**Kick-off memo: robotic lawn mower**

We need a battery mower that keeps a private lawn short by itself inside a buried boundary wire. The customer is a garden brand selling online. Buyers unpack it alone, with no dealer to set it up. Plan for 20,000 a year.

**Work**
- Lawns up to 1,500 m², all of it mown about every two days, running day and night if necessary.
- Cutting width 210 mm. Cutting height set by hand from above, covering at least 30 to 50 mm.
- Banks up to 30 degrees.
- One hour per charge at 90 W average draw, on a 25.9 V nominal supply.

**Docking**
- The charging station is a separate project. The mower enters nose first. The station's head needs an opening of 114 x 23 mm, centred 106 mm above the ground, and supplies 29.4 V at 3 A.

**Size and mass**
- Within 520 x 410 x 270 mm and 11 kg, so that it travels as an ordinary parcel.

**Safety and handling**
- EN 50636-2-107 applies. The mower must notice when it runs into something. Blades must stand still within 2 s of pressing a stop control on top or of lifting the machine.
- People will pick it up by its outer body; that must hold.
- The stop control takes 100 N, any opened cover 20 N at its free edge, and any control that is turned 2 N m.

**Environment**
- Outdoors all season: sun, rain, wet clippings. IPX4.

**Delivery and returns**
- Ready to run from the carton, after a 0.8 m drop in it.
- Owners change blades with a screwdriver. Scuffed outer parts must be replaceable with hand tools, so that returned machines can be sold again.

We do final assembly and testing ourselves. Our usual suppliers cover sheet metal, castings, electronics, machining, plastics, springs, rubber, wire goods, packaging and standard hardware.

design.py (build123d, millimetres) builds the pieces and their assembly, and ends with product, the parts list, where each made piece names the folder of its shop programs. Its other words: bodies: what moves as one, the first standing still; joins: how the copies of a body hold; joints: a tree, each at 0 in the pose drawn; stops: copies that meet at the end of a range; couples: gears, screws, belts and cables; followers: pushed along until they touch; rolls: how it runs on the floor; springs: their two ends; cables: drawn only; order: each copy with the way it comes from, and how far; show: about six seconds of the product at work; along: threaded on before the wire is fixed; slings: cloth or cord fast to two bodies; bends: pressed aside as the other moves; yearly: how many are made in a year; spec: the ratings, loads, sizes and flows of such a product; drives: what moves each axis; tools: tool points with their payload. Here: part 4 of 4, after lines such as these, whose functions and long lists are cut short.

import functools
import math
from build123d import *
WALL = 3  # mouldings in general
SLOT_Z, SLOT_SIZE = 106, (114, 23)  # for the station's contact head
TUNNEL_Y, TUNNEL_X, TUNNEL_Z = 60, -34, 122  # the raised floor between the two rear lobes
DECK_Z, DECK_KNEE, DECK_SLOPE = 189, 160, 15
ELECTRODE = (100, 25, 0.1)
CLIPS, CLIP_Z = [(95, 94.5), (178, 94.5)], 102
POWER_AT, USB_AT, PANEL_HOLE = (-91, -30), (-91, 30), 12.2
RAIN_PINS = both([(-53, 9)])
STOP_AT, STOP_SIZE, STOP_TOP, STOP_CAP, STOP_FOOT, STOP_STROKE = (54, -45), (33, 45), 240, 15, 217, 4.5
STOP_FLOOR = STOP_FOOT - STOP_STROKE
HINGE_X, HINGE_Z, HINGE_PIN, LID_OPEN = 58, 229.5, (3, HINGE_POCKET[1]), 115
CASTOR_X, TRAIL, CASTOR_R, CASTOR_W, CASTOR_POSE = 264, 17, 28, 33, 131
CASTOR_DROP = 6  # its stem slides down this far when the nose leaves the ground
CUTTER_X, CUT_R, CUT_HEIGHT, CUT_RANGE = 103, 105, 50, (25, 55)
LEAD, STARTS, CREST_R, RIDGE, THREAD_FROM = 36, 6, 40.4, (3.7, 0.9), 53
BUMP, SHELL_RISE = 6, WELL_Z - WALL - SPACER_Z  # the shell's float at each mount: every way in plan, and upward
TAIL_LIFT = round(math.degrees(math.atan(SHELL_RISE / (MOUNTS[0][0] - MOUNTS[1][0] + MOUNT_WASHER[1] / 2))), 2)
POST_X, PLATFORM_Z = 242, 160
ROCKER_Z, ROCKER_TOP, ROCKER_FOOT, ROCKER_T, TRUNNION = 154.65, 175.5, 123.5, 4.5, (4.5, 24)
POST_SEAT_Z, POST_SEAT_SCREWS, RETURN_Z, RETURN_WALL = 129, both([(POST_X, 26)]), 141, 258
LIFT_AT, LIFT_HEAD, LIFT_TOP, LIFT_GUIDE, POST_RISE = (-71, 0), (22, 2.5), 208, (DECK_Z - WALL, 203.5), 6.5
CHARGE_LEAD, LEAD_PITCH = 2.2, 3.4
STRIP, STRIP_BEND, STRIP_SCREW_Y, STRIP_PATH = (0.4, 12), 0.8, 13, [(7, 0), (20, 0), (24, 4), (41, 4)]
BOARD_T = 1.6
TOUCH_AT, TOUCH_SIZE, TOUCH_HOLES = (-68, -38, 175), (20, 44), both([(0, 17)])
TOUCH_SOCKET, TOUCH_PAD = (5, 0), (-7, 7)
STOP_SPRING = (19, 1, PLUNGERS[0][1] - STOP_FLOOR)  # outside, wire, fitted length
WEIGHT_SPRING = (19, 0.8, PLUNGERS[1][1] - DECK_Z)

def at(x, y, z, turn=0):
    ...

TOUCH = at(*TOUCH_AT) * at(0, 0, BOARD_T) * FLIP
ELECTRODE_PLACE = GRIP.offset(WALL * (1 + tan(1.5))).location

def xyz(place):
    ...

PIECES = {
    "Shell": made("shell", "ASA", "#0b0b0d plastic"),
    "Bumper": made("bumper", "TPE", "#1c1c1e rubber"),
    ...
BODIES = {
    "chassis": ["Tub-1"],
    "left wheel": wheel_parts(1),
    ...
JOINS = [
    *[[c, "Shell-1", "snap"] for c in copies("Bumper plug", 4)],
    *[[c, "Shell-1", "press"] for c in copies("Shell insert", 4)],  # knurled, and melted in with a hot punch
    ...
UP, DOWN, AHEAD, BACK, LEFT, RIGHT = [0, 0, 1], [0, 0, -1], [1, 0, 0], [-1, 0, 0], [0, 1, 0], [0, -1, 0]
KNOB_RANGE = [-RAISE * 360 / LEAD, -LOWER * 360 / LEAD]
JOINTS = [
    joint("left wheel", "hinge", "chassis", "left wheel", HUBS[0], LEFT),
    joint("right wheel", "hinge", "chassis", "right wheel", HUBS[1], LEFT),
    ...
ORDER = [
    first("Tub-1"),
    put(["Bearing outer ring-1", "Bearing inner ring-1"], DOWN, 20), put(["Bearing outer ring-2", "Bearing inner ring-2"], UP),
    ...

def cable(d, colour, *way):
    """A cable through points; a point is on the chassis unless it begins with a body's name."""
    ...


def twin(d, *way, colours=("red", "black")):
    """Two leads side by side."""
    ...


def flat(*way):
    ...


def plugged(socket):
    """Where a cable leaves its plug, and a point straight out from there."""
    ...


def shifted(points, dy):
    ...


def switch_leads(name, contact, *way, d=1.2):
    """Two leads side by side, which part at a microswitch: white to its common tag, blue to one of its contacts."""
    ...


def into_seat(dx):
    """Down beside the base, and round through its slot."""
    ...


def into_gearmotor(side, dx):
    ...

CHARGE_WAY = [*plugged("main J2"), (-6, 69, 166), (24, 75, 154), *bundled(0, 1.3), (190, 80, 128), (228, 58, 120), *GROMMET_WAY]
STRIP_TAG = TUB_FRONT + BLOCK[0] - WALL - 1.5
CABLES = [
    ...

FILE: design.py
    *[cable(CHARGE_LEAD, colour, *shifted(CHARGE_WAY, s * LEAD_PITCH / 2), (301, 16 + s * 11, SLOT_Z), (311, s * 33, SLOT_Z), (STRIP_TAG - 1, s * 33, SLOT_Z), (STRIP_TAG, s * (STRIP_SCREW_Y + 10.5), SLOT_Z))
      for colour, s in (("red", 1), ("black", -1))],
    *[cable(d, colour, *shifted(plugged(ref), -2 * k), *into_gearmotor(s, 2.2 * k)) for ref, s in (("main J3", 1), ("main J4", -1)) for d, colour, k in ((1.4, "red", 1), (1.4, "black", 0), (2.2, "white", -1))],
    *twin(2, *plugged("main J5"), (-6, -66, 166), (22, -76, 152), (70, -89, 131), (104, -95, 122), *plugged("driver J1")[::-1]),
    *twin(1.2, *plugged("main J6"), (-25, -48, 160), (-58, -52, 162), (-75, -49, 157), (-82, -38, 146), (*POWER_AT, TUNNEL_Z + 19)),
    *[cable(1.6, colour, *shifted(plugged("driver J2"), 2 * k), (121 + 2 * k, -76, 131), (108 + 2 * k, -63, 136), *into_seat(2 + 2 * k)) for k, colour in ((-1, "yellow"), (0, "green"), (1, "blue"))],
    cable(2.8, "grey", *plugged("driver J3"), (80, -86, 124), (96, -65, 135), *into_seat(-3)),
    *flat(*plugged("main J16"), (-42, -75, 161), (0, -83, 150), (40, -82, 130), (57, -79, 114), *plugged("driver J4")[::-1]),
    *flat(*plugged("main J14"), (-52, 76, 159), (-28, 84, 152), (20, 86, 140), (66, 86, 110), *[(x + dx, y - 9.7, CLIP_Z - 1.2) for x, y in CLIPS for dx in (-6, 6)], (208, 81, 105), (229, 68, 111), *plugged("boundary 1")[::-1]),
    *flat(*plugged("main J15"), (-57, -73, 158), (-36, -82, 153), (0, -86, 144), (60, -85, 138), (140, -84, 136), (200, -81, 116), (229, -68, 111), *plugged("boundary 2")[::-1]),
    *flat(*plugged("main J7"), (-62, 0, 161), (-30, 0, 168), (10, 0, 166), (24, 0, 174), (10, 0, 184), (-20, 0, 187), (-30, 0, 197), *plugged("display")[::-1]),
    *flat(*plugged("main J11"), (-66, 16, 156), (-46, 8, 156), (-40, -14, 154), (-54, -34, 155), *plugged("touch")[::-1]),
    cable(1, "white", xyz(TOUCH * at(*TOUCH_PAD, BOARD_T)), xyz(TOUCH * at(*TOUCH_PAD, BOARD_T + 5)), xyz(ELECTRODE_PLACE * at(TOUCH_AT[1] - TOUCH_PAD[1], 0, ELECTRODE[2]))),
    cable(1.6, "black", *plugged("main J13"), (-77, 41, 154), (-82, 36, 146), (*USB_AT, TUNNEL_Z + 19)),
    *[cable(1.2, "white", *shifted(plugged("main J8"), 7.5 + y / 7), (-58, y / 7 - 15, 164), (-10, y / 7 - 20, 174), (2, y - 8, 178), (-16, y, 181), (x + 17, y, 184), (x + 10.5, y, DECK_Z - WALL - 1.5)) for x, y in RAIN_PINS],
    *switch_leads("stop", "NC", *shifted(plugged("main J8"), -7.5), (-60, -30, 162), (-14, -36, 172), (6, -42, 150), (22, -44, 158), (15, -42, 181)),
    *switch_leads("lift", "NO", *shifted(plugged("main J8"), -2.5), (-62, -23, 160), (-40, -4, 172), (-42, 30, 173), (-53, 37, 176)),
    *switch_leads("bump", "NO", *shifted(plugged("main J8"), 2.5), (-58, -24, 166), (-36, -54, 174), (20, -73, 166), (100, -76, 154), (165, -58, 146), (200, -8, 134)),
    *switch_leads("castor", "NO", *plugged("main J9"), (-62, -46, 158), (-36, -59, 170), (20, -77, 163), (100, -80, 151), (168, -62, 143), (222, -44, 124), (246, -37, 114)),
]

product = {
    "name": "Robotic lawn mower",
    "yearly": 20000,
    "pieces": PIECES,
    "bodies": BODIES,
    "joins": JOINS,
    "joints": JOINTS,
    "stops": [
        *[{"joint": "height knob", "at": end, "between": ["Height knob-1", "Middle cover-1"]} for end in KNOB_RANGE],
        {"joint": "lid", "at": 0, "between": ["Lid-1", "Middle cover-1"]},
        {"joint": "lid", "at": LID_OPEN, "between": ["Lid-1", "Fixing block-1"]},
        {"joint": "rocking post", "at": 0, "between": ["Rocking post-1", "Post seat-1"]},
        {"joint": "float.slide", "at": BUMP, "between": ["Mount spacer-1", "Middle cover-1"]},
        {"joint": "float.turn", "at": TAIL_LIFT, "between": ["Mount washer-2", "Middle cover-1"]},
        {"joint": "lift post", "at": POST_RISE, "between": ["Switch cam-2", "Middle cover-1"]},
        {"joint": "castor drop", "at": 0, "between": ["Castor stem-1", "Bearing inner ring-1"]},
        {"joint": "castor drop", "at": CASTOR_DROP, "between": ["Switch cam-3", "Bearing inner ring-2"]},
        {"joint": "stop button", "at": 0, "between": ["Switch cam-1", "Middle cover-1"]},
        {"joint": "stop button", "at": STOP_STROKE, "between": ["Stop button-1", "Middle cover-1"]},
    ],
    "couples": [{"follows": "cutting height", "drive": "height knob", "ratio": -LEAD / 360, "starts": STARTS, "between": ["Motor seat-1", "Height drum-1"]}],
    "followers": [
        {"joint": "rocking post", "between": ["Rocking post-1", "Shell-1"], "toward": -1},
        {"joint": "lift post", "between": ["Lift post-1", "Shell-1"], "toward": 1},
        {"joint": "stop lever", "between": ["Switch lever-1", "Switch cam-1"], "toward": -1},
        {"joint": "bump lever", "between": ["Switch lever-2", "Rocking post-1"], "toward": -1},
        {"joint": "lift lever", "between": ["Switch lever-3", "Switch cam-2"], "toward": -1},
        {"joint": "castor lever", "between": ["Switch lever-4", "Switch cam-3"], "toward": -1},
    ],
    "bends": [["Spring lock-1", "Height wheel-1"], *[[f"Rubber cap-{k}", f"Mount screw-{k}"] for k in range(1, 5)]],  # each screw, in its sleeve, carries a cap's hub aside
    "slings": [["Post boot-1", "chassis", "rocking post"]],
    "springs": [
        {"copy": "Stop spring-1", "from": ["chassis", [*STOP_AT, STOP_FLOOR]], "to": ["stop button", [*STOP_AT, STOP_FLOOR + STOP_SPRING[2]]]},
        {"copy": "Weight spring-1", "from": ["chassis", [*LIFT_AT, DECK_Z]], "to": ["lift post", [*LIFT_AT, DECK_Z + WEIGHT_SPRING[2]]]},
        {"copy": "Return spring-1", "from": ["chassis", [RETURN_WALL, 0, RETURN_Z]], "to": ["rocking post", [POST_X + ROCKER_T / 2, 0, RETURN_Z]]},
    ],
    "drives": [
        {"joint": "left wheel", "by": ["Gearmotor-1", "Gearmotor shaft-1"], "rated": 3, "peak": 3.1, "speed": 35 * 6},
        {"joint": "right wheel", "by": ["Gearmotor-2", "Gearmotor shaft-2"], "rated": 3, "peak": 3.1, "speed": 35 * 6},
        {"joint": "cutter", "by": ["Cutter motor-1", "Cutter rotor-1"], "rated": 0.25, "peak": 0.5, "speed": 3000 * 6},
    ],
    "tools": [{"on": "Blade head-1", "at": [CUTTER_X, 0, CUT_HEIGHT], "payload_kg": 0}],
    "rolls": {"along": AHEAD, "wheels": [["left wheel", "Wheel-1"], ["right wheel", "Wheel-2"], ["castor wheel", "Castor wheel-1"]]},
    "cables": CABLES,
    "order": ORDER,
    "show": [
        {"move": {"lid": LID_OPEN}, "seconds": 0.7},
        {"move": {"height knob": 200}, "seconds": 1},
        {"move": {"lid": 0, "castor swivel": -CASTOR_POSE}, "seconds": 0.6},
        {"move": {"roll": 500, "cutter": 2880}, "seconds": 2.2, "steady": True},
        {"move": {"float.slide": BUMP}, "seconds": 0.3},
        {"move": {"float.slide": 0, "roll": 300, "castor swivel": 180 - CASTOR_POSE, "cutter": 4320}, "seconds": 1.2},
        {"move": {"stop button": STOP_STROKE}, "seconds": 0.2},
        {"move": {"stop button": 0}, "seconds": 0.2},
    ],
    "spec": {"grams": 9900, "volts": 25.9, "watts": 90, "run_hours": 1,
             "loads": [{"joint": "lid", "newtons": 20}, {"joint": "stop button", "newtons": 100}, {"joint": "height knob", "newton_metres": 2}]},
}
